Hello,

We are a seabed survey contractor, and we build the field equipment for our own crews. Ship time is our largest cost, so we want to survey faster. Please design a towed side-scan sonar fish with a depressor wing. We need twelve a year.

At 12 knots it must cover 125 m to each side with no gaps along the track, and separate objects 0.2 m apart along the track at that range. It works down to 750 m. It must also report its height above the seabed, and its pitch and roll to 0.2 degree. Some jobs add a positioning responder with a 35 mm body.

The fish hangs on our 1.5 km armoured coaxial cable, which is 11.4 mm thick and breaks at 70 kN. The cable brings 200 V DC and 100 W, and takes the data back. In a swell, allow for 6.6 kN of cable pull and 4.2 kN of downward load on the wing. If the fish snags, it must part from the cable below 25 kN, and we must still get it back.

Our deck cradle takes 2.8 m by 1.1 m, and the handling gear 280 kg in air. Hoisted, the fish should hang tail low, within 10 degrees of level. It may spend 250 days in salt water between overhauls. On deck, the crew must be able to set the wing and the balance, and to swap the electronics without disturbing the sonar's alignment, all with hand tools.

We aim at 60,000 euros apiece, without the ship's equipment. A small machine shop will build it. There is no budget for moulds or dies, and two fitters do all the assembly.

Regards,
Survey equipment manager

## Design

**What speed and range ask of the sonar**

1. **600 kHz and a 1.82 m aperture on each flank.** The wavelength is 1,500 / 600,000 = 2.5 mm, so a focused beam at 125 m is 2.5 × 125 / 1,820 = 0.17 m wide. At 300 kHz, 0.2 m would ask for an aperture of 3.1 m, longer than the deck cradle. A higher frequency shortens the array, but the water absorbs more of the echo.

2. **Several beams per ping.** An echo from 125 m takes 250 / 1,500 = 0.17 s, in which the fish runs 1.03 m. One beam would leave gaps; about six side by side close them. Each array has 28 ceramics at 65 mm pitch. Finer elements would weaken the false side beams (grating lobes), but the 56 channels already send 56 × 20,000 × 12 bits = 13.4 Mbit/s, and the modem carries 20.

3. **Straight arrays that come off.** Each sits on a milled 6061 cradle, set to a straightedge in 1.5 mm of epoxy that takes up the hull's bow. Twenty toe clamps hold the array, so it can be changed without disturbing the cradle. Both look 20 degrees down.

**Keeping 750 m of water out**

4. **A flooded hull with a dry bottle inside.** A sealed hull would save the bottle, but over a hundred screw holes and openings would each need a seal. So the 203 mm stainless tube floods, and only a bottle of 168 mm outside diameter is sealed, by two O-rings at each cap. Under pressure its wall is thinnest at the seals, 5 mm: 7.6 MPa × 82.5 / 5 = 125 MPa, against 205 MPa yield for 316. Stock steel tube also suits the price better than titanium.

5. **The bottle leaves by the front.** Nose, front bulkhead and responder seat come off; the arrays stay. A stop screw in a flared notch lines up the screw holes.

6. **Electronics on one aluminium deck.** It carries four identical receivers, a multiplexer, sensor, transmitter and splitter boards, and a bought converter, modem and attitude unit. Side bars with round backs lead about 45 W to the bottle wall. The capacitor bank supplies the ping, so the ship sees only 0.38 A × 200 V = 76 W.

**Pulling down without more weight**

7. **A wing.** At 12 knots the flow pressure is 19.5 kPa. On 0.23 m² with a lift coefficient of 0.5, that gives 2.2 kN. Ballast alone would need some 230 kg more in water, which the handling gear cannot lift. The wing is two aluminium shells of 10% section, 754 mm over the tip plates.

8. **Incidence from 2 to 10 degrees, clamped by friction.** The wing load asks 4.2 kN × 0.070 m = 0.29 kN m, and a cable pull along the arm, swung fully forward, 6.6 × 0.061 = 0.40. Two M10 bolts at 20 kN each, 71 and 93 mm from the pivot, hold about 1.0 kN m at a friction of 0.15. The saddle moves along tapped rows at 25 mm pitch to balance the fish.

9. **20 kg of ballast in the nose.** The centre of mass then lies an estimated 17 mm behind a tow pin 185 mm above the axis: atan(17 / 185) = 5 degrees tail down in air.

**A cable that swings, and sometimes snags**

10. **A hinged arm with a knuckle.** A cable fixed rigidly to the wing would bend at its end whenever the pull changes direction. The arm carries the knuckle 412 mm out, and swings 82 degrees forward and 49 aft. The knuckle moves 35 degrees each way. No axis has a motor. The bracket's bronze bushes bear 3,300 / (17 × 7) = 28 MPa at the rated pull.

11. **Two trunnions at the knuckle.** A through pin would block the lead; the trunnions leave 8 mm between them for a 5 mm one.

12. **The weak link is two bronze shear screws.** Their 6.7 mm ends have 70.5 mm² together, so 20 kN means 284 MPa of shear. The electrical connector in the arm pulls apart with them. An 8 mm rope of 50 kN then tows the fish by an eye in the tail bulkhead.

13. **The arm outlasts the link.** At 20 kN the foot's two tines carry 20,000 / 142 = 140 MPa, and the 17 mm pin bends at 10,000 × 8.6 / 478 = 180 MPa.

**A tail that survives a knock**

14. **Three fixed fins on break-away spars.** Each fin has two laminate rods in a steel spindle. A spar's section modulus is 701 mm³, so at 350 MPa it snaps at 245 N m; hard yaw asks about 150. Fin and spindle should then survive.

**Steel beside aluminium in salt water**

15. **Insulation and zinc.** Epoxy, bushes, pads and sleeves part the aluminium from the steel hull and tow gear. Small steel clamps and screws still touch it, so cradles and wing have zinc discs of their own; three zinc bars protect the steel.

**How it is made, twelve a year**

- Hull and bottle: stock tube, honed or bored, then milled and jig-drilled. Handles sit in blind seats, so their welds stay clear of the bore.
- Nose, tail cone, hatch covers, responder seat and its cover: printed PA12, which needs no mould and allows the curved array fairings.
- Bulkheads, caps, pins and termination: turned 316. Bracket and frame: laser-cut plate and sawn rod, welded; bush seats are reamed after welding.
- Wing shells and ASA fin halves: routed from plate. Cradles and carriers: milled from flat bar.
- Array resin is poured into the carriers themselves.
- Bought: ceramics, connectors, altimeter, attitude unit, modem, converter, anodes and fasteners.

**Leads**

- An 8 mm jumper leaves the arm's foot, passes under the pin and through the wing, and runs aft along a rod frame to the hull connector. It slackens as the arm swings forward.
- Power, altimeter and array plugs have M18, M12 and M15 sleeves, so the kinds cannot be swapped; the four array plugs are keyed. A keel hatch gives access.

**Order of assembly**

1. Weld handles and fairlead to the hull.
2. Build the chassis on the aft cap, test it, close the bottle and slide it in.
3. Fit the responder seat, front bulkhead with ballast and altimeter, and nose.
4. Fit tail bulkhead, cone, spars and fins.
5. Bed the cradles and clamp on the tested arrays.
6. Plug in the leads, fit anodes and hatches.
7. Add fairing, frame, saddle, wing and bracket.
8. Pin the arm, pot the cable, join the weak link and rig the rope.

**Check against the brief**

- No gaps at 12 knots: met along the track by geometry, 1.03 m per ping against 1.82 m of aperture, on a steady heading; atan(0.79 / 125) = 0.36 degree of yaw between pings opens a gap, so the yaw in a swell has to be worked out. A strip right under the fish is not seen. The 125 m range is to be tested.
- 0.2 m along the track: 0.17 m calculated; to be tested.
- 750 m: met by calculation for the bottle, 125 MPa against 205, and it buckles only at about 193,000 / 3.64 × (7 / 80.5)³ = 35 MPa, against 7.6; to be tested for each bottle, the altimeter and the connectors. Don't expect that depth at 12 knots on 1.5 km of cable: a metre of it across the flow meets about 19,500 × 0.0114 × 1.2 = 267 N of drag and weighs only some 4 N in water, so it trails nearly flat. 750 m asks for a slower tow, whose speed must be calculated.
- Height, pitch and roll: altimeter fitted; the attitude unit is good to 0.1 degree, and the installed error is to be tested.
- Responder: missed; the 36 mm well takes the body, but nothing holds, supplies or triggers it. A clamping ring must take the place of the well's cover, and the bottle's front cap must gain a socket, with a lead to the well and a supply and trigger from the boards. For these I need your responder's data sheet: its length, where it may be gripped, its plug, its voltage and current, and its trigger pulse. The lead inside the bottle must also be long enough to unplug when the front cap comes off, and needs a place to lie when the cap is on; the trigger's delay over the modem has to be tested.
- Cable, power and data: met on paper, 76 W of 100 and 13.4 Mbit/s of the modem's 20, a rate to be tested on your cable.
- 6.6 kN pull: met by calculation for a single pull; the edge of the foot's hole sees 130 MPa against 205, the arm pin 60, and the shear screws a third of their breaking stress. Their fatigue in a swell is still to be calculated.
- 4.2 kN on the wing: met by calculation; at a friction of 0.15 the clamp holds 1.0 kN m, against 0.7 with both loads added.
- Parting below 25 kN: about 20 kN; each batch of bronze is to be tested. Recovery by rope: to be tested.
- Size: met, 2.45 m by 0.96 m over the fins.
- Mass: 240 kg planned, and 254 by the sum of the pieces; under 280 either way, to be weighed.
- Hanging angle: about 5 degrees tail down; to be tested.
- 250 days: 2,100 Ah / 0.26 A = 336 days for the steel; that current, and the life of the discs on the aluminium, are to be tested.
- Deck work with hand tools: met if the closed bottle is swapped whole, and the arrays stay on; to close an opened bottle also takes a vacuum pump.
- 60,000 euros: not costed; the parts list must be priced before release. Stock tube, printed covers and one receiver design serve it.
- Small shop, two fitters: not shown; ask the shop whether it can hone and mill 1.9 m, and plan the fitters' hours.

Trade-offs and open points:

- The 40 degree fan reaches from the horizon down, so a strip under the fish stays unseen, as with any side-scan sonar, to each side about 1.2 times the height above the seabed. Your survey lines must overlap enough for the next pass to cover it, at a cost in ship time; to see it in the same pass would take a downward-looking sonar as well. The choice is yours, and open until you answer.
- Grating lobes are an estimated 27 dB down at 50 m.
- The arm pin has little reserve at 20 kN: it yields from 20 × 205 / 180 = 22.8 kN, so it needs a stronger steel. The foot's hole yields locally, so gauge it after a snag.
- A snag with the arm fully forward puts 20 × 0.061 = 1.2 kN m on the wing clamp, which holds 1.0 and may slip to the end of its slots; there a bolt takes the other 0.2 / 0.093 = 2.2 kN. Set the wing again afterwards.
- The tail bulkhead comes out only after the cradles.
- The spars' strength needs a test.
- Some 5 V and 12 V sockets on the sensor board are alike, so their leads are marked at both ends, and the 5 V ones must get a different key.
- Board pin-outs need checking against data sheets, and the FPGA logic is still to be written.

The model that follows does not yet have the responder's clamping ring, socket, lead, supply and trigger, nor a place for the lead inside the bottle. Please hold back the responder seat, the front cap, the boards, the deck and the chassis discs until these are drawn; the other pieces wait only for the open points above that touch them.

design.py (build123d, millimetres) builds the pieces and their assembly, and ends with product, the parts list, where each made piece names the folder of its shop programs. Its other words: bodies: what moves as one, the first standing still; joins: how the copies of a body hold; joints: a tree, each at 0 in the pose drawn; holds_by: the pair that keeps a setting, or hand, or load; flexible: thin and springy; stops: copies that meet at the end of a range; cables: drawn only; order: each copy with the way it comes from, and how far; show: about six seconds of the product at work; stands: false if it is held, hung or bolted down; slings: cloth or cord fast to two bodies; yearly: how many are made in a year; spec: the ratings, loads, sizes and flows of such a product; drives: what moves each axis. Part 1 of 4:

FILE: design.py
"""Multibeam side-scan sonar towfish with a depressor wing.

Stations (..._X) run aft from the nose tip, heights count from the hull's axis, and an angle round the hull counts from the top toward +y (starboard).
A turned piece has an OUTSIDE and a BORE: lists of (place along its axis, radius).
"""

import functools
from math import acos, atan2, cos, degrees, hypot, radians, sin, sqrt, tan

from build123d import *


# ---------------------------------------------------------------- standard parts
PITCH = {3: 0.5, 4: 0.7, 5: 0.8, 6: 1.0, 8: 1.25, 10: 1.5, 12: 1.75, 16: 2.0, 20: 2.5}
CLEARANCE = {3: 3.4, 4: 4.5, 5: 5.5, 6: 6.6, 8: 9, 10: 11, 16: 17.5}
COUNTERBORE = {4: 7.5, 5: 9.5, 6: 11}
CAP_HEAD = {3: 5.5, 4: 7, 5: 8.5, 6: 10, 8: 13, 10: 16, 16: 24}  # ISO 4762
SUNK_HEAD = 2.24  # ISO 10642, times the thread
NUT_FLATS, NUT_H = 16, 12  # ISO 7040 M10
WASHER_BORE, WASHER_D, WASHER_T = 10.5, 20, 2  # ISO 7089 M10
DOWEL_D, DOWEL_TIGHT, DOWEL_SLIP = 6, 5.98, 6.03  # ISO 2338, and its reamed holes
INSERT_L = 8
LIMITER_D, LIMITER_BORE, LIMITER_HEAD_D, LIMITER_HEAD_T = 8, 6.3, 10.8, 1  # headed compression limiters for M6 screws in plastic
FINE_PITCH = 1.5
LEAD_IN = 1
UP, DOWN = (Align.CENTER, Align.CENTER, Align.MIN), (Align.CENTER, Align.CENTER, Align.MAX)

# ---------------------------------------------------------------- hull
AXIS_Z = 284
HULL_R, HULL_STOCK, HONED = 101.5, 8.5, 0.25  # the wall as drawn cold, and what is honed off it
HULL_WALL = HULL_STOCK - HONED
BORE_R = HULL_R - HULL_WALL
PLUG_R = BORE_R - 0.4  # all that slides in the honed bore, but for the tail bulkhead
HANDLE_ROOT, HANDLE_HOLE = 4, 12.2  # blind, so that no weld reaches the bore
NOSE_L, HULL_L, TAIL_L = 285, 1875, 290
STERN_X = NOSE_L + HULL_L


def both(stations, *angles):
    """(station, angle) on each side of the hull."""
    return [(x, side * a) for x in stations for a in angles for side in (-1, 1)]


def row(first, step, count):
    return [first + step * k for k in range(count)]


KEEL = 164  # screws between the arrays
FRONT_X, FRONT_T = 327, 16  # front bulkhead
REAR_X, REAR_T = 2125, 20  # tail bulkhead
BOTTLE_X, BOTTLE_L, CAP_FLANGE = 700, 800, 16
ARRAY_ANGLE = 110  # the arrays look 20 degrees down
RAIL_ANGLE, FRAME_ANGLE, HANDLE_ANGLE = 18, 27, 44
TRIM_PITCH = 25
NOSE_SCREWS = [(305, 0), (320, 0)] + both([311], 27, 56, KEEL)
FRONT_SCREWS = both([FRONT_X + FRONT_T / 2], 9, 25, KEEL)
SEAT_SCREWS = [(353, 0), (369, 0)] + both([548, 576], HANDLE_ANGLE)
FAIRING_SCREWS = both(row(562, 144, 4), RAIL_ANGLE)
TRIM_STATIONS = row(1030, TRIM_PITCH, 16)
TRIM_HOLES = both(TRIM_STATIONS, RAIL_ANGLE)
SADDLE_SCREWS = both([TRIM_STATIONS[k] for k in (4, 6, 10, 11)], RAIL_ANGLE)  # where a ring spanner reaches them from the side
BOTTLE_SCREWS = both([BOTTLE_X + BOTTLE_L + CAP_FLANGE / 2], 35, KEEL)
FOOT_X = [1450, 1750]
FOOT_SCREWS = both(FOOT_X, FRAME_ANGLE)
SPARE_HOLES = both(row(1675, TRIM_PITCH, 3), FRAME_ANGLE) + both([1700], 35)
TIE_MOUNTS = [(1771, -34), (1903, -23)]
REAR_COVERED = 24  # two screws lie under each cradle, so far to each side of its middle
REAR_SCREWS = [(REAR_X + REAR_T / 2, 0)] + both([REAR_X + REAR_T / 2], ARRAY_ANGLE - REAR_COVERED, ARRAY_ANGLE + REAR_COVERED, KEEL)  # all round the rim: 220 N m of yaw give none over 0.8 kN
# A stop screw in the keel takes a flared notch in the rim of each thing that slides in, and so brings its holes under the hull's.
NOTCH_R, NOTCH_SUNK, NOTCH_FLARE, NOTCH_FLOOR, STOP_SEAT_R = 3.1, 5, 25, 88, 101
STOP_SCREWS = [(x, 180) for x in (FRONT_X + FRONT_T - NOTCH_SUNK, BOTTLE_X + BOTTLE_L + CAP_FLANGE - NOTCH_SUNK, REAR_X + NOTCH_SUNK)]
DRAINS, DRAIN_D = [(x, 180) for x in (600, 1100)], 10
# Two hatches in the keel: a hand reaches the bottle's plugs through the first, and the safety rope's shackle through the second.
HATCH_X, HATCH, HATCH_COVER, HATCH_T = [1620, 2020], (160, 76, 20), (200, 86, 12), 5  # length, width, corner radius
COVER_HOLES = both([-90, 90], 168)
HATCH_SCREWS = [(middle + x, angle) for middle in HATCH_X for x, angle in COVER_HOLES]
# The steel's three anodes: two under the keel, and one on the floor of the aft bay between the hatches. Their 2,100 Ah last 330 days in the water at 0.26 A.
KEEL_ANODE_X, BAY_ANODE_X, ZINC_L, ZINC_W, ZINC_H, ZINC_FLOOR, ZINC_HOLES = [1000, 1400], 1820, 150, 40, 28, 12, (-45, 45)
ZINC_SCREWS = [(middle + x, 180) for middle in (*KEEL_ANODE_X, BAY_ANODE_X) for x in ZINC_HOLES]
HANDLE_X, HANDLE_SPAN, HANDLE_D, HANDLE_RISE, HANDLE_BEND = [664, 1902], 120, 12, 40, 20
HANDLE_HOLES = both([x + side * HANDLE_SPAN / 2 for x in HANDLE_X for side in (-1, 1)], HANDLE_ANGLE)
OPENINGS = [(1918, 20, 52, 9), (1986, 66, 46, 7), (2075, 78, 52, 25)]  # station, length, width, corner radius
INLET_X, INLET_THREAD, INLET_SEAT_D, INLET_SEAT_Z, INLET_D, INLET_H = 1780, 24, 32, 100, 29, 22  # the jumper's connector on the hull
LEAD_HOLE_D = 24  # wherever a lead is threaded through, its plug of 22 passes
GROMMET_X = 1660  # for the altimeter's lead
CLIP_X, CLIP_ANGLE, CLIP_W, CLIP_T, CLIP_REACH = [1130, 1340], 48, 12, 1.5, 11  # they hold that lead under the wing
CLIP_SCREWS = [(x, CLIP_ANGLE) for x in CLIP_X]
# The safety rope leaves the last opening over a trumpet, on a radius of two and a half times its diameter.
ROPE_D, FAIRLEAD_THROAT, FAIRLEAD_FLARE, FAIRLEAD_H, FAIRLEAD_TOP = 8, 8.5, 16, 23, 103.5
FAIRLEAD_X, FAIRLEAD_R = OPENINGS[2][0] + OPENINGS[2][1] / 2 - OPENINGS[2][3], OPENINGS[2][3] - 0.1
FAIRLEAD_MOUTH = [(FAIRLEAD_FLARE * (sin(radians(a)) - 1), FAIRLEAD_THROAT + FAIRLEAD_FLARE * (1 - cos(radians(a)))) for a in (0, 40, 80)]
TIE_SIDE, TIE_T = 19, 5

# ---------------------------------------------------------------- nose, responder seat, fairing
SHELL = 6  # printed walls
NOSE_CURVE = [(0, 25), (13, 39), (40, 55), (100, 77), (160, 90), (220, 98.5), (NOSE_L, HULL_R)]
NOSE_ROOM = [(SHELL, 22), (17, 34), (42, 49), (101, 71), (160, 84), (220, 92), (NOSE_L - 12, 95)]
SPIGOT_R = 81  # inside of the spigots
NOSE_HOLE_X, NOSE_HOLE_D, NOSE_TIP_HOLE = 254, 32, 30
NOSE_CHEEK_OUT = [(80, 66), (123, 87), (164, 102), (206, 117), (246, 134), (NOSE_L, 140)]  # station, reach from the axis
NOSE_CHEEK_SIDE = [(80, 9), (129, 37), (182, 59), (240, 70), (NOSE_L, 71)]  # station, half height
SEAM_W = 1.5
TEARDROP = [(384, 38, 16), (502, 76, 24), (538, 60, 24)]  # station, half width, corner radius
SEAT_X, SEAT_L, SEAT_ANGLE, SEAT_PLAY = 345, 245, 54, 0.4  # flange under the hull's wall
COVER_X, COVER_D, COVER_Z, COVER_HEAD_Z = 440, 64, 92, 98
COVER_SCREWS = [(26 * cos(radians(a)), 26 * sin(radians(a))) for a in (60, 180, 300)]
WELL_D, WELL_Z = 36, 79  # seat of the optional responder
RISER_X, RISER_SLOT_W = 522, 10  # the altimeter's lead comes up here, and a slot to the rear lets the seat slide off it
FAIRING_X, FAIRING_L, FAIRING_R, FAIRING_Z, FAIRING_NOSE = 482, 528, 46, 89, 70
FAIRING_HEAD_R, FAIRING_LIP, FAIRING_LIP_W = 110, 5, 9  # screw seats, from the hull's axis
DUCT_X, DUCT_W, DUCT_Z = 510, 20, 120

# ---------------------------------------------------------------- forward bay
BALLAST_L, BALLAST_R, BALLAST_PILOT, BALLAST_THREAD = 170, 70, 20, 18
BALLAST_OUTSIDE = [(-BALLAST_L, 55), (-BALLAST_L + 20, BALLAST_R), (-LEAD_IN, BALLAST_R), (0, BALLAST_R - LEAD_IN), (0, BALLAST_PILOT - 0.05), (7, BALLAST_PILOT - 0.05), (8, BALLAST_PILOT - LEAD_IN)]
BALLAST_SCREWS = [(45, a) for a in (0, 120, 240)]  # radius, angle
FRONT_OUTSIDE = [(0, PLUG_R - LEAD_IN), (LEAD_IN, PLUG_R), (FRONT_T - LEAD_IN, PLUG_R), (FRONT_T, PLUG_R - LEAD_IN)]
FRONT_BORE = [(0, BALLAST_PILOT + LEAD_IN), (LEAD_IN, BALLAST_PILOT), (FRONT_T, BALLAST_PILOT)]
FLOOD_HOLES, FLOOD_D = [(77, a) for a in (-90, -50, 50, 90)], 20
ANODE_D, ANODE_T, ANODE_THREAD = 40, 12, 15
ALTIMETER_D, ALTIMETER_BODY, ALTIMETER_NOSE, ALTIMETER_L, ALTIMETER_Z, ALTIMETER_WINDOW = 47, 80, 92, 100, -88, 54
COLLAR_R, COLLAR_H, COLLAR_AT_Z, COLLAR_FOOT, COLLAR_W, COLLAR_SCREW_Y = 31.5, 26, -50, 12, 98, 41
COLLAR_REACH, EAR_L, EAR_W, EAR_SCREW_X, SLIT_W = 32, 44, 30, 36, 4
ALTIMETER_X = FRONT_X + FRONT_T + COLLAR_REACH
COLLAR_SCREWS = [Pos(0, y, COLLAR_AT_Z) for y in (-COLLAR_SCREW_Y, COLLAR_SCREW_Y)]
RIM_THREAD = {5: 14, 8: 20}  # depth of radial threads in discs and caps

# ---------------------------------------------------------------- tail
TAIL_R, TAIL_TIP_R, TAIL_SPIGOT = 99, 19, 14
TAIL_SLOPE = (TAIL_R - TAIL_TIP_R) / TAIL_L
TAIL_CHEEK_OUT = [(0, 140), (30, 116), (65, 90), (110, 58)]
TAIL_CHEEK_SIDE = [(0, 71), (30, 65), (65, 52), (110, 28)]
WEB_X, WEB_T, TAIL_DRAIN = 30, 30, 12
FIN_ANGLES = (0, 120, 240)
FIN_X, FIN_SPAN, FIN_RATIO, FIN_SUNK, FIN_PLAY = 2195, 547, 0.15, 3.5, 0.4
FIN_SECTIONS = [(0, 0, 238), (FIN_SPAN, 72, 153)]  # span, leading edge, chord
# The spars are the fins' break-away: rods of glass-cloth laminate, 350 MPa in bending. Eight degrees of yaw at 12 knots give each 150 N m; at 250, or 1 kN on the tip, they snap and spare fin and spindle.
# A spar is screwed into its socket with the fin off, through a steel sleeve. The fin slides over its two, and a spring pin beside each lies in its groove.
SPAR_X, SPAR_BED_D, FLOOD_BORE_D = [2295, 2330], 20, 12
SPAR_R, SPAR_L, SPAR_FLOOR = 17, 145, 16  # foot's distance from the axis
FIN_PIN_D, FIN_PIN_L, FIN_PIN_R = 5, 24, 150  # ISO 8752
FIN_PINS = [(x - FIN_X - SPAR_BED_D / 2, FIN_PIN_R) for x in SPAR_X]
SPAR_GROOVE, SPAR_GROOVE_R = [FIN_PIN_R - SPAR_R + side * (FIN_PIN_D / 2 + 0.1) for side in (-1, 1)], (SPAR_BED_D - FIN_PIN_D) / 2 - 0.1
SPAR_OUTSIDE = [(0, SPAR_BED_D / 2 - 0.8), (0.7, SPAR_BED_D / 2 - 0.05), (SPAR_L - LEAD_IN, SPAR_BED_D / 2 - 0.05), (SPAR_L, SPAR_BED_D / 2 - LEAD_IN)]
SPAR_BORE = [(0, LIMITER_D / 2), (SPAR_FLOOR, LIMITER_D / 2), (SPAR_FLOOR, COUNTERBORE[6] / 2), (SPAR_L, COUNTERBORE[6] / 2)]
SPAR_SOCKETS = [(x, a) for a in FIN_ANGLES for x in SPAR_X]
SPINDLE_R, SPINDLE_SUNK, SPINDLE_L, SPINDLE_THREAD, SPAR_THREAD = 25, 9, 212, 22, 10.5
SPINDLE_X = REAR_X + REAR_T - SPINDLE_SUNK
HUB_R, HUB_X, HUB_EDGE = 42, 2277, 4  # the spindle's head, with the spars' sockets
SPINDLE_OUTSIDE = [(0, SPINDLE_R - LEAD_IN), (LEAD_IN, SPINDLE_R - 0.03), (HUB_X - SPINDLE_X - HUB_R + SPINDLE_R, SPINDLE_R - 0.03), (HUB_X - SPINDLE_X, HUB_R), (SPINDLE_L - HUB_EDGE, HUB_R), (SPINDLE_L, HUB_R - HUB_EDGE)]
SPINDLE_DOWELS, SPINDLE_DOWEL_DEPTH = [(17, a) for a in (60, 180, 300)], 12  # 125 MPa when a fin's spars snap, at 500 N m
SPINDLE_DOWEL_D, SPINDLE_TIGHT, SPINDLE_SLIP = 10, 9.98, 10.03
REAR_R = BORE_R - 0.15  # a close fit, so that the bore takes the tail's side load
REAR_OUTSIDE = [(0, REAR_R - LEAD_IN), (LEAD_IN, REAR_R), (REAR_T - LEAD_IN, REAR_R), (REAR_T, REAR_R - LEAD_IN)]
REAR_BORE = [(0, CLEARANCE[16] / 2), (REAR_T - SPINDLE_SUNK, CLEARANCE[16] / 2), (REAR_T - SPINDLE_SUNK, SPINDLE_R), (REAR_T - LEAD_IN, SPINDLE_R), (REAR_T, SPINDLE_R + LEAD_IN)]
REAR_WINDOWS, REAR_WINDOW_D = both([58], 25, 60, ARRAY_ANGLE), 25
STERN_EYE, EYE_THREAD, STERN_REACH, STERN_RING_R, STERN_WIRE_R = (50, 180), 20, REAR_X - FAIRLEAD_X, 24, 7  # under the fairlead

# ---------------------------------------------------------------- arrays: x along, y across the face, z outward from the cradle's face
CRADLE_R, ARRAY_W, CRADLE_H = 126, 142, 50
ARRAY_GAP = 1.5  # to the nose and to the tail cone
ARRAY_L = HULL_L - 2 * ARRAY_GAP
# A cradle is set to a straightedge in a bed of epoxy, which takes up the hull's bow. Bed, bushes and glass-fibre dowels keep the aluminium from the steel, and it has anodes of its own.
BED_T, BED_W, CRADLE_ANODE_X, CRADLE_ANODE_Z = 1.5, 136, [370, HULL_L - 370], -27
ISOLATOR_D, ISOLATOR_HOLE, ISOLATOR_HEAD_D, ISOLATOR_HEAD_T, ISOLATOR_SEAT_D = 8, 8.6, 13, 1.5, 14
CRADLE_SCREW_X = row(112.5, 150, 12)
CRADLE_SEAT_Z = -17.5
CRADLE_DOWEL_X, DOWEL_SLOT_L, LEAD_X = row(HULL_L / 2 - 450, 450, 3), 10, [1537.5, 1687.5]  # only the middle dowel has a round hole
CRADLE_LEAD_X = LEAD_X + [HULL_L - x for x in LEAD_X]  # the port cradle is turned end for end, so that its anodes hang below too
CARRIER_T, SPINE_W, SPINE_H, SPINE_PLAY = 14, 50, 8, 0.2
CLAMP_X, CLAMP_W, CLAMP_R, CLAMP_PLAY = row(87, 189, 10), 18, 3.5, 0.2
TOE_Y, HEEL_Y, CLAMP_SCREW_Y, TOE_Z, CLAMP_SEAT_Z, CLAMP_THREAD = 52, 57, 64, 7, 8.5, 14
CLAMP_RELIEF, RELIEF_Y = 0.3, 68  # a clamp stands on its outer edge only, so that its screw presses the toe
CLAMP_SPOTS = [(x, side) for x in CLAMP_X for side in (-1, 1)]
WINDOW_L, WINDOW_W, WINDOW_T, WINDOW_R = 1850, 84, 3, 10
STAVE_L, STAVE_W, STAVE_R, BOND = 1836, 25, 6, 0.3
MATCHING_T, CERAMIC_T, BACKING_T = 1.2, 3.3, 5  # a quarter and a half wave at 600 kHz
CERAMIC_PITCH, CERAMICS = 65, 28  # focused, the grating lobes lie 27 dB down at 50 m
CHANNELS, APERTURE = CERAMICS // 2, CERAMICS * CERAMIC_PITCH  # each half of an array has a lead and a receiver
FOIL_L, FOIL_W, FOIL_T = APERTURE + 10, 19, 0.05  # the common lead of the front electrodes
ELECTRODE_W = 3.2  # only this stripe of a ceramic sounds: 1.3 waves, a fan of 40 degrees from the horizon down
CERAMIC_X = row(HULL_L / 2 - CERAMIC_PITCH * (CERAMICS - 1) / 2, CERAMIC_PITCH, CERAMICS)
FOIL_Z = CARRIER_T - WINDOW_T - MATCHING_T - FOIL_T
STAVE_Z = FOIL_Z - CERAMIC_T - BACKING_T
WIREWAY_L, WIREWAY_W, WIREWAY_Z, WIRE_HOLE_D = STAVE_L - 2, 12, -2.5, 5
FILL_X, FILL_D = [side * (APERTURE / 2 + 2) for side in (-1, 1)], 5  # from the stave's middle: the resin goes in at one, and the air out at the other
PORT_THREAD = 12  # M12 x 1.5: penetrators, sensor, relief plugs
BOSS_D, BOSS_Z = 21, WIREWAY_Z - PORT_THREAD  # under the spine, for a penetrator's thread

# ---------------------------------------------------------------- pressure bottle; a cap's x runs outward from its shoulder
PIPE_R, PIPE_WALL = 84, 7
PIPE_STOCK = 10  # the wall as bought: 3 mm are bored away, so that a thin or oval tube cleans up too
MOUTH_R, SEAL_R, PISTON_L, RING_SEAT_R, RING_SEAT_L = 78.5, 77.5, 36, 82.5, 40
BOTTLE_MOUTH = [(0, MOUTH_R + 0.6), (1.6, MOUTH_R), (13.5, MOUTH_R), (16.5, SEAL_R), (PISTON_L + 2, SEAL_R), (PISTON_L + 3, PIPE_R - PIPE_WALL)]
BOTTLE_END = [(0, RING_SEAT_R), (RING_SEAT_L + 0.5, RING_SEAT_R), (RING_SEAT_L + 0.5, PIPE_R)]
PRY_W, PRY_DEPTH = 16, 4  # two levers start a cap from these notches; a vacuum at its relief plug draws it in, with 1.9 kN
ORING_BORE, ORING_CORD, GROOVE_DEPTH, GROOVE_W = 148.8, 3.53, 2.8, 4.8  # AS568-257
GROOVE_X = [-32, -24]
CAP_BLANK = [(-PISTON_L, SEAL_R - 0.7), (-PISTON_L + 1.5, SEAL_R - 0.05), (-15.5, SEAL_R - 0.05), (-12.5, MOUTH_R - 0.05), (0, MOUTH_R - 0.05), (0, RING_SEAT_R), (CAP_FLANGE - LEAD_IN, RING_SEAT_R), (CAP_FLANGE, RING_SEAT_R - LEAD_IN)]
KEEPER_SCREWS = both([-7], 45, 135)
KEEPER_HEAD_R = PLUG_R - 0.5
FLANGE_SCREWS = [(CAP_FLANGE / 2, a) for _, a in BOTTLE_SCREWS]
RING_OUTSIDE = [(-RING_SEAT_L, PIPE_R + 0.3), (-16, PLUG_R), (CAP_FLANGE - 2, PLUG_R), (CAP_FLANGE, PLUG_R - 2)]  # the ramp lifts the bottle over the hull's lip
RING_BORE = [(-RING_SEAT_L, RING_SEAT_R + 0.2), (CAP_FLANGE, RING_SEAT_R + 0.2)]
PORT_R, PORT_DEPTH = 54, 15
SOCKET_THREAD, SOCKET_PITCH = 12.7, 1.27  # 1/2-20 UNF bulkhead connectors
TOW_PORT, ALTIMETER_PORT, ARRAY_PORTS, SENSOR_PORT, RELIEF_PORT = -22.5, 22.5, [67.5, -67.5, -112.5, 112.5], 157.5, -157.5
SOCKET_PORTS = [TOW_PORT, ALTIMETER_PORT, *ARRAY_PORTS]
SOCKET_HEX_H, SOCKET_SHOULDER, SOCKET_L, PLUG_L = 6, 28, 36, 44  # the sleeves lie over the hatch, and lock in five turns
SOCKETS = {  # plug, sleeve's thread, ports: no plug fits a socket of another kind
    "Power connector": ("Power plug", 18, [TOW_PORT]), "Altimeter connector": ("Altimeter plug", 12, [ALTIMETER_PORT]), "Bulkhead connector": ("Cable plug", 15, ARRAY_PORTS)}
LEAD_D = {"Power connector": 8, "Altimeter connector": 6, "Bulkhead connector": 8}
CAP_EYE_THREAD = 15
VENT_D, FLANGE_THREAD, EARTH_THREAD, TAG_T, TAG_REACH, TAG_H = 5, 15, 10, 1, 11, 9
STRAP_W, STRAP_T, STRAP_BEND, STRAP_H, STRAP_LEG_Y, STRAP_FOOT_Y, STRAP_SCREW_Y, STRAP_THREAD = 16, 3, 3, 45, 46, 76, 66, 12
STRAP_SCREWS = [(STRAP_SCREW_Y, a) for a in (-90, 90)]

# ---------------------------------------------------------------- chassis and boards
DISC_R, DISC_T, DISC_WINDOW_D, DISC_WIRE_D, DISC_EYE_D = 76.5, 6, 21, 14, 50
DISC_SCREWS, DISC_THREAD, PROBE_SPOT = [(67, a) for a in (-135, -45, 45, 135)], 12, (67, 180)
BAR_SIDE, BAR_Y, BAR_L, BAR_THREAD = 12, 64, 705, 13
BAR_R, BAR_H, DECK_THREAD = PIPE_R - PIPE_WALL - 0.25, 28, 12  # the bars' round backs lie along the bore
DECK_X, DECK_L, DECK_W, DECK_T = 756, 670, 140, 6
BAR_Z = -(DECK_T + BAR_SIDE) / 2
CHASSIS_END = BOTTLE_X + BOTTLE_L - PISTON_L
BAR_X = CHASSIS_END - DISC_T - BAR_L
DECK_SCREW_X = row(BAR_X + BAR_L / 2 - 310, 155, 5)
DECK_WINDOW_X, DECK_WINDOW, STRIP_T = [1078, 1236], (18, 104, 6), 1.2
BOARD_W, BOARD_T, BOARD_EDGE, BOARD_HOLE, SPACER_H, STACK_H = 110, 1.6, 5, 3.2, 8, 16
RECEIVERS = [f"{side} {half}" for side in ("port", "starboard") for half in ("fore", "aft")]
BOARDS = {  # length; sockets
    "Receiver": (160, {"array": (70, 0), "bus": (-70, 22), "ping": (-66, -24)}),
    "Multiplexer": (120, {**{card: (52, y) for card, y in zip(RECEIVERS, (11, 33, -11, -33))}, "sensors": (-52, 22), "line": (-47, -22), "trigger": (0, -47), "supply": (0, 47)}),
    "Sensor": (100, {"bus": (42, 22), "attitude": (-42, 0), "altimeter": (10, 47), "pressure": (10, -47), "leak": (-20, -47)}),
    "Transmitter": (120, {"supply": (-52, 22), "bank": (-52, -14), "trigger": (0, 47), **{card: (52, y) for card, y in zip(RECEIVERS, (19, 33, -19, -33))}}),
    "Splitter": (90, {"cable": (0, 46), "supply": (36, 0), "line": (0, -46)}),
}
JACK_PEGS, JACK_PEG_D = [(-49, -22 + side * 5.7) for side in (-1, 1)], 3.25  # of the multiplexer's RJ45 jack
CARDS = {"port fore": ("Receiver", 1340, 1), "starboard fore": ("Receiver", 1330, -1), "multiplexer": ("Multiplexer", 1162, 1),
         "sensor": ("Sensor", 1014, 1), "transmitter": ("Transmitter", 1152, -1), "splitter": ("Splitter", 805, -1)}  # board, station, above or below the deck
STACKED = {"port aft": "port fore", "starboard aft": "starboard fore"}  # a board, and the one that it stands on
CARDS |= {upper: CARDS[lower] for upper, lower in STACKED.items()}
UNITS = {  # station, side, length, width, height, foot, screw
    "attitude": (850, 1, 110, 96, 52, 6.5, 4), "converter": (920, -1, 100, 76, 22, 4.5, 4), "bank": (1024, -1, 76, 84, 40, 4.5, 4), "desiccant": (776, 1, 32, 90, 32, 4.5, 4),
    "modem": (934, 1, 54, 100, 22, 4.5, 4)}
UNIT_LUG, ATTITUDE_DOWEL_X, ATTITUDE_DOWEL_SEAT = 6, 30, 5.5
DIAMOND_D, DIAMOND_H, DIAMOND_LAND, DIAMOND_FLANK, DIAMOND_LEAD = 5.98, 6.5, 1, 30, 0.6  # the head of the attitude unit's aft pin

# ---------------------------------------------------------------- wing: x from the root's leading edge, z from the chord plane
PIVOT_X, PIVOT_Z, INCIDENCE, INCIDENCE_TRIM = 1155, 124, 2, 8
WING_RATIO, CENTRE_Y, TIP_Y, ROOT_CHORD, TIP_CHORD = 0.1, 78, 374, 387, 187
WING_SECTIONS = [(-TIP_Y, ROOT_CHORD - TIP_CHORD, TIP_CHORD), (-CENTRE_Y, 0, ROOT_CHORD), (CENTRE_Y, 0, ROOT_CHORD), (TIP_Y, ROOT_CHORD - TIP_CHORD, TIP_CHORD)]
BLUNT_EDGE = 0.0045  # trailing edges keep a land of this share of the chord
RIBS = {26: (236, 298), 76: (28, 101, 170), 150: (76, 101, 170, 236, 298), 224: (125, 170, 236, 298), 298: (175, 236, 298), 358: (215, 236, 298)}
SKIN_SCREWS = [(x, side * y) for y, stations in RIBS.items() for x in stations for side in (-1, 1)]
SKIN_SEAT_Z, SKIN_THREAD = 4, 7.5
WING_VENTS, VENT_HOLE_D = [(x, side * y) for x, y in ((358, 26), (358, 60), (358, 358), (318, 56), (318, 345)) for side in (-1, 1)], 4
BAYS = [(x, side * y, length, depth) for x, y, length, depth in ((170, 113, 170, 9), (205, 187, 150, 7), (240, 261, 120, 5.5)) for side in (-1, 1)]
BAY_W, BAY_R = 54, 10
WING_DOWELS, WING_DOWEL_DEPTH = [(135, side * 76) for side in (-1, 1)], 9.5
PANEL_SEAMS, SEAM_TOOL, SEAM_DEPTH = [[(310, 84), (310, 344)], [(314, 345), (372, 345)], [(310, 56), (376, 56)]], 2, 0.4
LEAD_SLOT_X, LEAD_SLOT = 331, (20, 46)
TIE_SCREW_X, TIE_SCREW_Z, TIE_SUNK = 260, 12.5, 3
TIP_T, TIP_DROP, TIP_SCREW_X, TIP_SCREW_Z, TIP_THREAD = 3, 18, [226, 266, 312], -4, 9
WELL = (124, 204, 136, 12)  # the lower shell's opening for the cheeks: centre, length, width, corner radius
PLATE_X, PLATE_L, PLATE_W, PLATE_R, PLATE_T, PLATE_Z = 122, 198, 86, 12, 6, 12
CHEEK_T, RAIL_T = 36, 20
# Pads and sleeves keep the aluminium wing from the steel that clamps it, and it has two anodes under it.
PAD_T, BOLT_SLEEVE_D, BOLT_SLEEVE_HOLE = 1, 12, 12.2
WING_ANODES, WING_ANODE_Z = [(267, side * 150) for side in (-1, 1)], -11.5
BOLT_X, BOLT_Y, BOLT_THREAD = [50, 142, 204], (RAIL_T + CHEEK_T) / 2, 14
WING_BOLTS = [(x, side * BOLT_Y) for x in BOLT_X for side in (-1, 1)]
WING_PIVOT, WING_PIN_D = (90, -21), 16
CHEEK_ARCH = -20  # room over the saddle's screws
CHEEK_OUTLINE = [(35, -PAD_T), (35, CHEEK_ARCH), (74, CHEEK_ARCH), (78, -35), (102, -35), (106, CHEEK_ARCH), (124, CHEEK_ARCH), (134, -38), (194, -40), (197, CHEEK_ARCH), (220, CHEEK_ARCH), (220, -PAD_T)]
# Two bolts of 20 kN squeeze the rail between the cheeks and hold 1,000 N m, three times the wing's moment. They lie below the skin, where a key reaches them.
LOCK_X, LOCK_Z, LOCK_HOLE, LOCK_SLOT_W = [160, 182], -31, 10.2, 11
SADDLE_X, SADDLE_L, SADDLE_W, SADDLE_TOP, SADDLE_PAD_R = 1090, 230, 92, 108, 109.5
RAIL_X, RAIL_L, RAIL_TOP = 1136, 130, 141
ROD_D, ROD_Y, ROD_Z, ROD_X, ROD_L = 14, 41, 126, 1438, 330
FOOT_T, FOOT_PAD_R, FOOT_BOSS_R, FOOT_ANGLE, ROD_HOLE = 12, 110, 11, 33, 14.3
CROSS_X, CROSS_W, CROSS_L, CROSS_T = [1627, 1727], 22, 96, 5
JUMPER_D, JUMPER_Y, LASH_W, LASH_T, LASH_HOLE = 8, -14, 3.6, 1, 5  # the jumper is tied under each cross bar
ROPE_TIE_X, ROPE_LINE = [1522, 1608, 1703], (-50, 143)  # the safety rope is tied to the port rod; these ties snap when it takes the fish

# ---------------------------------------------------------------- tow arm: z up the arm from its pin
# Each section that carries the tow stays under the 205 MPa of 316 at the weak link's 20 kN: the foot's tines 140, its pin 180, the knuckle's tines 65, the trunnions 110, the tongue's neck 70.
# The edge of the foot's hole bears 130 MPa at the rated pull, and yields by 0.2 % when the link parts.
ARM_PIN, ARM_PIN_D, ARM_LEAN = (93, 40), 17, 3
ARM_FORWARD = 82  # with the wing's incidence the arm follows a cable that lies flat, so that its stop bears only its own weight
ARM_R, ARM_WALL, ARM_TUBE_L, ARM_L = 21, 8, 380, 412
ARM_BORE_R = ARM_R - ARM_WALL
ARM_SEAM, ARM_SEAM_W, ARM_SEAM_DEPTH = 315, 2, 0.5
LUG_GAP, LUG_TOP, LUG_FLAT, LUG_TAIL, LUG_STOP, LUG_BROW = 10, 19, 58, (112, -8), -3, -22
BUSH_SEAT_D, BUSH_FLANGE, BUSH_FLANGE_R, BUSH_BORE_R = 20, 1, 14, ARM_PIN_D / 2 + 0.08
FORK_GAP, FORK_ROOT, FORK_R = LUG_GAP + 2 * (PLATE_T + BUSH_FLANGE) + 0.4, 52, 18
ARM_WINDOWS, ARM_WINDOW_W, ARM_WINDOW_R, KEEPER_Z = [(95, 52), (265, 64)], 20, 6, 150
LUG_BASE = PLATE_Z + PLATE_T - ARM_PIN[1]
LUG_TABS, TAB_L, TAB_H, TAB_PLAY = [-28, 70], 30, 5, 0.2
ARM_AFT = degrees(acos(LUG_TOP / hypot(FORK_ROOT, sqrt(ARM_R**2 - (LUG_GAP / 2) ** 2))) - atan2(sqrt(ARM_R**2 - (LUG_GAP / 2) ** 2), FORK_ROOT))
BUSH_OUTSIDE = [(-PLATE_T, BUSH_SEAT_D / 2 - 0.4), (-PLATE_T + 0.8, BUSH_SEAT_D / 2 + 0.025), (0, BUSH_SEAT_D / 2 + 0.025), (0, BUSH_FLANGE_R), (BUSH_FLANGE, BUSH_FLANGE_R)]
BUSH_BORE = [(-PLATE_T, BUSH_BORE_R), (BUSH_FLANGE - 0.4, BUSH_BORE_R), (BUSH_FLANGE, BUSH_BORE_R + 0.4)]
PINS = {"arm": (ARM_PIN_D, 2 * ARM_R + 0.2, 22, 19, 24), "wing": (WING_PIN_D, RAIL_T + 2 * CHEEK_T + 0.2, 20, 17, 17)}  # shank, its length, head, its flats, threaded end
PIN_THREAD, PIN_RELIEF, PIN_ROOT_R, PIN_HEAD_H = 10, 3, 3.9, 8
SPLIT_RING_R, SPLIT_RING_WIRE, SPLIT_RING_HOLE, SPLIT_RING_Z = 9, 1.5, 3.5, -PINS["arm"][1] - 19  # behind the arm pin's nut
# The connector in the arm is the only one in the tow. Its plug is held in the tube and its socket in the head, so that it is pushed home with the head and parts with the weak link.
INLINE_D, INLINE_Z, INLINE_FACE, INLINE_SHELL_D, INLINE_SHELL_L = 19, 134, 230, 23, 66
PROBE_D, PROBE_L, WAIST_D, WAIST_L, INLINE_TAIL_D, INLINE_TAIL_GRIP = 12, 32, 15, 5.5, 16, 14
HOLDER_OUTSIDE = [(-14, ARM_BORE_R - 0.8), (-13, ARM_BORE_R - 0.25), (13, ARM_BORE_R - 0.25), (14, ARM_BORE_R - 0.8)]
HOLDER_BORE = [(-14, INLINE_D / 2 + 0.1), (13, INLINE_D / 2 + 0.1), (14, INLINE_D / 2 + 1)]

# ---------------------------------------------------------------- knuckle and termination: z up the cable from the knuckle
KNUCKLE_BACK, KNUCKLE_SWING, KNUCKLE_R, KNUCKLE_GAP, KNUCKLE_ROOT, TINE = 3, 35, 28, 32.4, 20, 23  # under the tape
HEAD_Z, STEM_R, STEM_END, CORE_BORE_R = ARM_TUBE_L - ARM_L, 14, -92, 3.5  # the head's stem is a plain fit in the tube, and neither is welded
TAIL_TOP, TAIL_SCREW_Z = STEM_END + INLINE_TAIL_GRIP, STEM_END + INLINE_TAIL_GRIP / 2  # of the socket's tail
ARM_BORE = [(-FORK_R, ARM_BORE_R), (ARM_L + STEM_END - 2, ARM_BORE_R), (ARM_L + STEM_END - 1, STEM_R), (ARM_TUBE_L - 0.5, STEM_R), (ARM_TUBE_L, STEM_R + 0.5)]
ARM_HEAD_OUTSIDE = [(STEM_END, STEM_R - LEAD_IN), (STEM_END + LEAD_IN, STEM_R - 0.05), (HEAD_Z, STEM_R - 0.05), (HEAD_Z, ARM_R), (-KNUCKLE_ROOT, KNUCKLE_R - 2), (-8, KNUCKLE_R), (8, KNUCKLE_R), (TINE, KNUCKLE_R - 5)]
ARM_HEAD_BORE = [(STEM_END, INLINE_TAIL_D / 2 + 0.1), (TAIL_TOP, INLINE_TAIL_D / 2 + 0.1), (TAIL_TOP, CORE_BORE_R), (TINE, CORE_BORE_R)]
# The weak link: the plain ends of two bronze screws pin the stem in the tube, in pure shear. They part at about 20 kN, when the tube's lips over them bear 55 MPa.
SHEAR_Z, SHEAR_THREAD, SHEAR_PITCH, SHEAR_D, SHEAR_HOLE, SHEAR_L, SHEAR_BODY, SHEAR_SLOT = -50, 10, 1.0, 6.7, 6.8, 8, 6.4, 1.5
SHEAR_OUTSIDE = [(-SHEAR_L, SHEAR_D / 2 - 0.5), (-SHEAR_L + 0.5, SHEAR_D / 2), (0, SHEAR_D / 2), (0, SHEAR_THREAD / 2), (SHEAR_BODY, SHEAR_THREAD / 2)]
# Each trunnion is a plain pin, 12 deep in the tongue's reamed bore, where a spring pin keeps it. The lead passes between the two; a thread in its end draws one out.
TRUNNION_D, TRUNNION_Y, TRUNNION_L, TRUNNION_BUSH_D, TRUNNION_BUSH_L, PULLER_THREAD = 18, 4, 21, 20, 8, 7
TRUNNION_OUTSIDE = [(0, TRUNNION_D / 2 - 0.5), (0.5, TRUNNION_D / 2 - 0.02), (TRUNNION_L - 0.5, TRUNNION_D / 2 - 0.02), (TRUNNION_L, TRUNNION_D / 2 - 0.5)]
CROSS_PIN_D, CROSS_PIN_L, CROSS_PIN_Y = 4, 40, 9  # ISO 8752
TONGUE_T, TONGUE_R, COLLAR_Z, NOSE_SLOT_L, NOSE_SLOT_Z = KNUCKLE_GAP - 0.4, 25, TINE + 1, 30, -5  # the lead swings in the nose's slot
# The tongue is screwed into the barrel, M30 x 1.5, and locked by a set screw. It slides down the lead far enough to bare the whole splice, which lies in its hollow.
BARREL_Z, BARREL_R, COUPLING_R, COUPLING_Z, COUPLING_TOP, COUPLING_ROOT_R, CHAMBER_R, TONGUE_TOP, BARREL_LOCK_Z = 40, 20, 15, 43, 60, 13.9, 13.5, 75, 71
SPLICE_D, SPLICE_Z, CORE_D, CORE_END = 18, 20, 7, 56
TONGUE_OUTSIDE = [(-KNUCKLE_ROOT, TONGUE_R), (8, TONGUE_R), (20, BARREL_R), (BARREL_Z, BARREL_R), (BARREL_Z, COUPLING_ROOT_R), (COUPLING_Z, COUPLING_ROOT_R), (COUPLING_Z, COUPLING_R), (COUPLING_TOP, COUPLING_R),
                  (COUPLING_TOP + 1.7, CHAMBER_R - 0.2), (TONGUE_TOP, CHAMBER_R - 0.2)]
TONGUE_BORE = [(-KNUCKLE_ROOT, CORE_BORE_R), (SPLICE_Z - 2, CORE_BORE_R), (SPLICE_Z - 2, SPLICE_D / 2 + 1), (TONGUE_TOP, SPLICE_D / 2 + 1)]
CONE_Z, CONE_TOP, SLEEVE_Z, NECK_R, NECK_TOP, SLEEVE_TOP = 86, 132, 92, 16.5, 140, 293
BARREL_OUTSIDE = [(BARREL_Z, BARREL_R - 0.5), (BARREL_Z + 0.5, BARREL_R), (SLEEVE_Z, BARREL_R), (SLEEVE_Z, NECK_R - 0.1), (NECK_TOP - LEAD_IN, NECK_R - 0.1), (NECK_TOP, NECK_R - LEAD_IN)]
BARREL_CONE = [(CONE_Z, CHAMBER_R), (CONE_TOP, 9)]
BARREL_THREAD = [(BARREL_Z, COUPLING_R), (COUPLING_TOP + 2, COUPLING_R), (COUPLING_TOP + 2, COUPLING_R - FINE_PITCH / 2), (COUPLING_TOP + 6, COUPLING_R - FINE_PITCH / 2)]
BARREL_BORE = [*BARREL_THREAD, (BARREL_THREAD[-1][0], CHAMBER_R), *BARREL_CONE, (NECK_TOP, BARREL_CONE[1][1])]
SLEEVE_OUTSIDE = [(SLEEVE_Z, 20.5), (SLEEVE_TOP - 2, 15.5), (SLEEVE_TOP, 14)]
SLEEVE_BORE = [(SLEEVE_Z, NECK_R), (NECK_TOP + 1, NECK_R), (NECK_TOP + 1, 6.5), (SLEEVE_TOP, 6.5)]
TOW_CABLE_D, TOW_CABLE_TOP, GRIP_Z, GRIP_D, GRIP_BORE = 11.4, 650, 342, 21, 11  # 0.45 inch armoured coaxial cable
BROOM = [(CONE_Z, 12.5), (CONE_TOP, TOW_CABLE_D / 2)]  # the armour's splayed end
# The lugs for the safety rope and the grip's leg: 20 kN give 100 MPa at a root.
EYE_Z, EYE_REACH, EYE_R, EYE_HOLE, EYE_T, EYE_ROOT = 70, 11, 12, 10.2, 10, 42
BAND_Z, BAND_T, BINDING_Z, BINDING_H, LUMP_Y, LUMP_R = 46, 1.5, 186, 46, 33, 15
LEG_D, LEG_Y, FERRULE_D, FERRULE_L = 6, LUMP_Y - 5, 12, 22  # the grip's leg
WRAP_OUTSIDE = [(-30, 25), (-20, 28.5), (-8, 30), (8, 30), (24, 25), (BAND_Z, 22)]
WRAP_BORE = [(-30, 23.6), (-20, 27.2), (-8, 28.6), (8, 28.6), (24, 23.4), (32, BARREL_R), (BAND_Z, BARREL_R)]
ARM_TAPE_Z, ARM_TAPE_H, EDGE_TAPE_H = -54, 22, 7  # from the knuckle


# ================================================================ places
def radial(x, angle, r=HULL_R):
    """On a circle about the x axis, with z pointing outward."""
    return Pos(x, 0, 0) * Rot(-angle, 0, 0) * Pos(0, 0, r)


def around(pattern, start=0, r=HULL_R):
    """The places of a pattern of (station, angle) on a piece that begins at the station `start`."""
    return [radial(x - start, angle, r) for x, angle in pattern]


def axial(x, spot, way=1):
    """On a face across the x axis at spot = (radius, angle), with z pointing aft (way 1) or forward (-1)."""
    return Pos(x, spot[0] * sin(radians(spot[1])), spot[0] * cos(radians(spot[1]))) * Rot(0, 90 * way, 0)


def across(x, y, z):
    """With z pointing outboard, to the side that y lies on."""
    return Pos(x, y, z) * Rot(-90 if y > 0 else 90, 0, 0)


def corners(length, width, edge):
    return [(x * (length / 2 - edge), y * (width / 2 - edge)) for x in (-1, 1) for y in (-1, 1)]


def on_deck(x, side, height=0):
    return Pos(x, 0, 0) * Rot(0 if side > 0 else 180, 0, 0) * Pos(0, 0, DECK_T / 2 + height)


CARD_AT = {card: on_deck(x, side, SPACER_H + (card in STACKED) * (BOARD_T + STACK_H)) for card, (_, x, side) in CARDS.items()}
CARD_FEET = {card: [CARD_AT[card] * Pos(*p) for p in corners(BOARDS[board][0], BOARD_W, BOARD_EDGE)] for card, (board, _, _) in CARDS.items()}
SPACER_AT = [at * Pos(0, 0, -SPACER_H) for card in CARDS if card not in STACKED for at in CARD_FEET[card]]
UNIT_AT = {name: on_deck(*unit[:2]) for name, unit in UNITS.items()}
UNIT_FEET = {name: [UNIT_AT[name] * Pos(*p) for p in corners(*unit[2:4], UNIT_LUG)] for name, unit in UNITS.items()}
ATTITUDE_DOWELS = [UNIT_AT["attitude"] * Pos(x, 0) for x in (-ATTITUDE_DOWEL_X, ATTITUDE_DOWEL_X)]
DECK_SCREWS = [Pos(x, y, DECK_T / 2) for x in DECK_SCREW_X for y in (-BAR_Y, BAR_Y)]
TIP_SCREWS = [across(x, y, TIP_SCREW_Z) for y in (-TIP_Y, TIP_Y) for x in TIP_SCREW_X]
CRADLE_ANODES = [across(x, ARRAY_W / 2, CRADLE_ANODE_Z) for x in CRADLE_ANODE_X]
WING_ANODE_SEATS = [Pos(x, y, WING_ANODE_Z) * Rot(180, 0, 0) for x, y in WING_ANODES]
TAIL_SCREW = Pos(STEM_R - 0.05, 0, TAIL_SCREW_Z) * Rot(0, 90, 0)
BARREL_LOCK = Pos(-BARREL_R, 0, BARREL_LOCK_Z) * Rot(0, -90, 0)
CROSS_PINS = [Pos(0, side * CROSS_PIN_Y, 0) * Rot(0, 90, 0) for side in (-1, 1)]
ROPE_LUGS = [Rot(0, 0, turn) * Pos(BARREL_R + EYE_REACH, EYE_T / 2, EYE_Z) * Rot(90, 0, 0) for turn in (0, 90)]


# ================================================================ features and sketches
def tapped(d, depth, pitch=None):
    """A blind thread, with its tap drill three pitches deeper."""
    pitch = pitch or PITCH[d]
    Hole(d / 2, depth)
    Hole((d - pitch) / 2, depth + 3 * pitch)


def drilled(d, depth):
    """Blind, with the drill's point."""
    add(revolve(half_section([(-depth - 0.3 * d, 0.01), (-depth, d / 2), (0, d / 2)]), mode=Mode.PRIVATE), mode=Mode.SUBTRACT)

def dowel_hole(d, depth):
    """Blind; the reamer stops short of the drill's point."""
    Hole(d / 2, depth - 0.5)
    drilled(round(d - 0.2, 1), depth)


def sunk(d, depth, below=0):
    """A hole for a countersunk screw whose head lies `below` the face."""
    CounterSinkHole(CLEARANCE[d] / 2, SUNK_HEAD * d / 2 + below, depth, 90)


def half_section(outside, bore=None, axis="z"):
    bore = bore or [(outside[0][0], 0), (outside[-1][0], 0)]
    with BuildSketch(Plane.XY if axis == "x" else Plane.XZ) as section:
        Polygon(*[(s, r) if axis == "x" else (r, s) for s, r in outside + bore[::-1]], align=None)
    return section.sketch


def curved_section(curve, rest):
    """A half section about x: a spline, closed by straight lines."""
    with BuildSketch() as section:
        with BuildLine():
            Spline(*curve)
            Polyline(curve[-1], *rest, curve[0])
        make_face()
    return section.sketch


def plan(x, length, width, corner, z, y=0):
    with BuildSketch(Plane.XY.offset(z)) as sketch:
        with Locations((x, y)):
            RectangleRounded(length, width, corner)
    return sketch.sketch


def teardrop(start, play=0):
    with BuildSketch() as sketch:
        Polygon(*[(x - start, -y) for x, y, _ in TEARDROP], *[(x - start, y) for x, y, _ in TEARDROP[::-1]], align=None)
        for x, y, corner in TEARDROP:
            fillet([v for v in sketch.vertices() if hypot(v.X - x + start, abs(v.Y) - y) < 0.01], corner)
        if play:
            offset(amount=-play)
    return sketch.sketch


def half_foil(ratio, chord):
    """Points of the upper side of a NACA four-digit section."""
    rise = lambda f: 5 * ratio * (0.2969 * sqrt(f) - 0.126 * f - 0.3516 * f**2 + 0.2843 * f**3 - 0.1015 * f**4) + BLUNT_EDGE * f
    return [(chord * (k / 16) ** 2, chord * rise((k / 16) ** 2)) for k in range(17)]


@functools.cache
def foil_curve(ratio, chord):
    ways = [(0, 1.4845 * ratio * chord), (2 * chord, 2 * chord * (BLUNT_EDGE - 1.169 * ratio))]
    return Edge.make_spline(half_foil(ratio, chord), tangents=ways, parameters=[k / 16 for k in range(17)], scale=False)


def foil_section(ratio, span, leading, chord):
    """Half a section, standing on z = 0."""
    curve = foil_curve(ratio, chord)
    return Plane.XZ.offset(-span) * Pos(leading, 0) * Face(Wire([curve, Edge.make_line(curve @ 1, (chord, 0)), Edge.make_line((chord, 0), (0, 0))]))


def wing_height(x, y):
    """The wing's half thickness."""
    leading = max(abs(y) - CENTRE_Y, 0) * (ROOT_CHORD - TIP_CHORD) / (TIP_Y - CENTRE_Y)
    return foil_curve(WING_RATIO, ROOT_CHORD - leading).find_intersection_points(Axis((x - leading, 0, 0), (0, 1, 0)))[0].Y


def seam_lines():
    """The floors of the shallow grooves that outline a panel on each side of the wing."""
    return [[Vector(x, side * y, wing_height(x, y) - SEAM_DEPTH) for x, y in line] for side in (-1, 1) for line in PANEL_SEAMS]


def cheek(reach, half_height, wall=0):
    """A fairing for an array's end, about +z; with a wall, the room inside it."""
    first, last = reach[0][0], reach[-1][0]
    with BuildPart() as fairing:
        with BuildSketch(Plane.XZ):
            with BuildLine():
                ridge = Spline(*[(x, r - wall * 1.2) for x, r in reach])
                Polyline(ridge @ 1, (last, 20), (first, 20), ridge @ 0)
            make_face()
        extrude(amount=ARRAY_W, both=True)
        with BuildSketch():
            with BuildLine():
                left = Spline(*[(x, y - wall * 1.1) for x, y in half_height])
                right = Spline(*[(x, wall * 1.1 - y) for x, y in half_height])
                Line(left @ 0, right @ 0)
                Line(left @ 1, right @ 1)
            make_face()
        extrude(amount=2 * HULL_R, mode=Mode.INTERSECT)
        if wall:
            with Locations(((first + last) / 2, 0, 0)):
                Box(last - first - 2 * wall, 2 * ARRAY_W, 4 * HULL_R, mode=Mode.INTERSECT)
    return fairing.part


def fin_root(x):
    """The distance of a fin's root face from the axis, at a station."""
    return TAIL_R - FIN_SUNK - TAIL_SLOPE * (x - STERN_X)


def root_plane(start):
    return Plane((0, fin_root(start), 0), z_dir=(TAIL_SLOPE, 1, 0))


def lug_outline():
    """A cheek of the tow bracket about its pin; the front face is the arm's forward stop."""
    front = lambda z: ((z * cos(radians(ARM_FORWARD)) - FORK_ROOT) / sin(radians(ARM_FORWARD)), z)
    return [front(LUG_BASE), (LUG_TAIL[0], LUG_BASE), LUG_TAIL, (LUG_FLAT, LUG_TOP), (LUG_BROW, LUG_TOP), front(LUG_STOP)]


def stop_notch(edge, way):
    """At the keel, in a rim that ends at x = edge and is open toward `way`."""
    flare, length = radians(NOTCH_FLARE), 2 * NOTCH_SUNK + 2
    side = lambda s, run: (edge + way * (run - NOTCH_SUNK - NOTCH_R * sin(flare)), s * (NOTCH_R * cos(flare) + run * tan(flare)))
    with BuildSketch(Plane.XY.offset(-NOTCH_FLOOR)) as notch:
        with BuildLine():
            ThreePointArc(side(-1, 0), (edge - way * (NOTCH_SUNK + NOTCH_R), 0), side(1, 0))
            Polyline(side(1, 0), side(1, length), side(-1, length), side(-1, 0))
        make_face()
    return notch.sketch


def pry_notch(end):
    return plan(end, 2 * PRY_DEPTH, PRY_W, 3.2, 0)


def tongue_foot():
    """What is kept of the tongue, seen from the side: at each end of the swing one flat heel lands on the floor of the fork."""
    swing, r = radians(KNUCKLE_SWING), KNUCKLE_ROOT - 0.4
    heel = lambda s, run, h=KNUCKLE_ROOT: (s * (h * sin(swing) + run * cos(swing)), run * sin(swing) - h * cos(swing))
    with BuildSketch(Plane.XZ) as side:
        with BuildLine():
            ThreePointArc(heel(-1, 0, r), (0, -r), heel(1, 0, r))
            Polyline(heel(1, 0, r), heel(1, 4), heel(1, TONGUE_R), (heel(1, TONGUE_R)[0], TONGUE_TOP), (heel(-1, TONGUE_R)[0], TONGUE_TOP), heel(-1, TONGUE_R), heel(-1, 4), heel(-1, 0, r))
        make_face()
    return side.sketch


def nose_slot():
    return plan(0, NOSE_SLOT_L, 2 * CORE_BORE_R, CORE_BORE_R - 0.2, NOSE_SLOT_Z)


def lock_slots():
    """The clamp bolts' ways through the saddle's rail."""
    with BuildSketch(Plane.XZ) as slots:
        for x in LOCK_X:
            pivot, bolt = Vector(PIVOT_X - SADDLE_X, PIVOT_Z - HULL_R), Vector(x - WING_PIVOT[0], LOCK_Z - WING_PIVOT[1])
            with BuildLine(mode=Mode.PRIVATE):
                way = ThreePointArc(*[pivot + bolt.rotate(Axis.Z, INCIDENCE + INCIDENCE_TRIM * k / 2) for k in range(3)])
            SlotArc(way.edge(), LOCK_SLOT_W)
    return slots.sketch


def pin_outside(which):
    d, grip, head_d, _, end = PINS[which]
    tip, relief = -grip - end, -grip - PIN_RELIEF
    return [(tip, PIN_THREAD / 2 - LEAD_IN), (tip + LEAD_IN, PIN_THREAD / 2), (relief, PIN_THREAD / 2), (relief, PIN_ROOT_R), (-grip, PIN_ROOT_R), (-grip, d / 2 - 0.3),
            (-grip + 0.3, d / 2 - 0.025), (0, d / 2 - 0.025), (0, head_d / 2), (PIN_HEAD_H - LEAD_IN, head_d / 2), (PIN_HEAD_H, head_d / 2 - LEAD_IN)]


# ================================================================ hull
def make_hull_tube():
    """It floods; the electronics are in a bottle inside it."""
    through = HULL_WALL + 2
    with BuildPart() as hull:
        with BuildSketch(Plane.YZ):
            Circle(HULL_R)
            Circle(BORE_R, mode=Mode.SUBTRACT)
        extrude(amount=HULL_L)
        extrude(teardrop(NOSE_L), HULL_R + 1, dir=(0, 0, 1), mode=Mode.SUBTRACT)
        for x, length, width, corner in OPENINGS:
            extrude(plan(x - NOSE_L, length, width, corner, 0), HULL_R + 1, mode=Mode.SUBTRACT)
        with Locations((INLET_X - NOSE_L, 0, HULL_R)):
            CounterBoreHole(INLET_THREAD / 2, INLET_SEAT_D / 2, HULL_R - INLET_SEAT_Z, through)
        with Locations(radial(ALTIMETER_X - NOSE_L, 180)):
            Hole(ALTIMETER_WINDOW / 2, 2 * HULL_WALL)
        for x in HATCH_X:
            extrude(plan(x - NOSE_L, *HATCH, 0), -HULL_R - 1, mode=Mode.SUBTRACT)
        for d, pattern in ((5, NOSE_SCREWS + FRONT_SCREWS + SEAT_SCREWS), (8, BOTTLE_SCREWS + REAR_SCREWS)):
            with Locations(*around(pattern, NOSE_L)):
                sunk(d, through)
        for d, pattern in ((4, TIE_MOUNTS + CLIP_SCREWS), (5, HATCH_SCREWS), (6, FAIRING_SCREWS + FOOT_SCREWS + SPARE_HOLES + ZINC_SCREWS), (8, TRIM_HOLES), (DRAIN_D, DRAINS), (LEAD_HOLE_D, [(GROMMET_X, 0)])):
            with Locations(*around(pattern, NOSE_L)):
                Hole(d / 2, through)
        with Locations(*around(HANDLE_HOLES, NOSE_L)):
            Hole(HANDLE_HOLE / 2, HANDLE_ROOT)
        with Locations(*around(STOP_SCREWS, NOSE_L)):
            CounterBoreHole(3, COUNTERBORE[6] / 2, HULL_R - STOP_SEAT_R, through)
        for d, stations in ((6, CRADLE_SCREW_X), (DOWEL_TIGHT, CRADLE_DOWEL_X), (LEAD_HOLE_D, LEAD_X)):
            with Locations(*around(both(stations, ARRAY_ANGLE))):
                Hole(d / 2, through)
    return hull.part


def make_fairlead():
    with BuildPart() as fairlead:
        with BuildSketch(Plane.XZ):
            with BuildLine():
                mouth = ThreePointArc(*[(r, z) for z, r in FAIRLEAD_MOUTH])
                top = FAIRLEAD_MOUTH[-1][0]
                Polyline(mouth @ 1, (FAIRLEAD_R - LEAD_IN, top), (FAIRLEAD_R, top - LEAD_IN), (FAIRLEAD_R, -FAIRLEAD_H), (FAIRLEAD_THROAT + 2, -FAIRLEAD_H), (FAIRLEAD_THROAT, 4 - FAIRLEAD_H), mouth @ 0)
            make_face()
        revolve()
    return fairlead.part


def make_hatch_cover():
    with BuildPart() as cover:
        ends = (-HATCH_COVER[0], HATCH_COVER[0])
        revolve(half_section([(x, HULL_R + HATCH_T) for x in ends], [(x, HULL_R) for x in ends], "x"), Axis.X)
        extrude(plan(0, *HATCH_COVER, 0), -2 * HULL_R, mode=Mode.INTERSECT)
        with Locations(*around(COVER_HOLES, r=HULL_R + HATCH_T)):
            sunk(5, HATCH_T + 1)
        with Locations(radial(0, 180, HULL_R + HATCH_T)):
            Hole(DRAIN_D / 2, HATCH_T + 1)
    return cover.part


def make_handle():
    with BuildPart() as handle:
        with BuildLine(Plane.XZ):
            half = HANDLE_SPAN / 2
            FilletPolyline((-half, -HANDLE_ROOT), (-half, HANDLE_RISE), (half, HANDLE_RISE), (half, -HANDLE_ROOT), radius=HANDLE_BEND)
        with BuildSketch(Plane((-half, 0, -HANDLE_ROOT))):
            Circle(HANDLE_D / 2)
        sweep()
    return handle.part
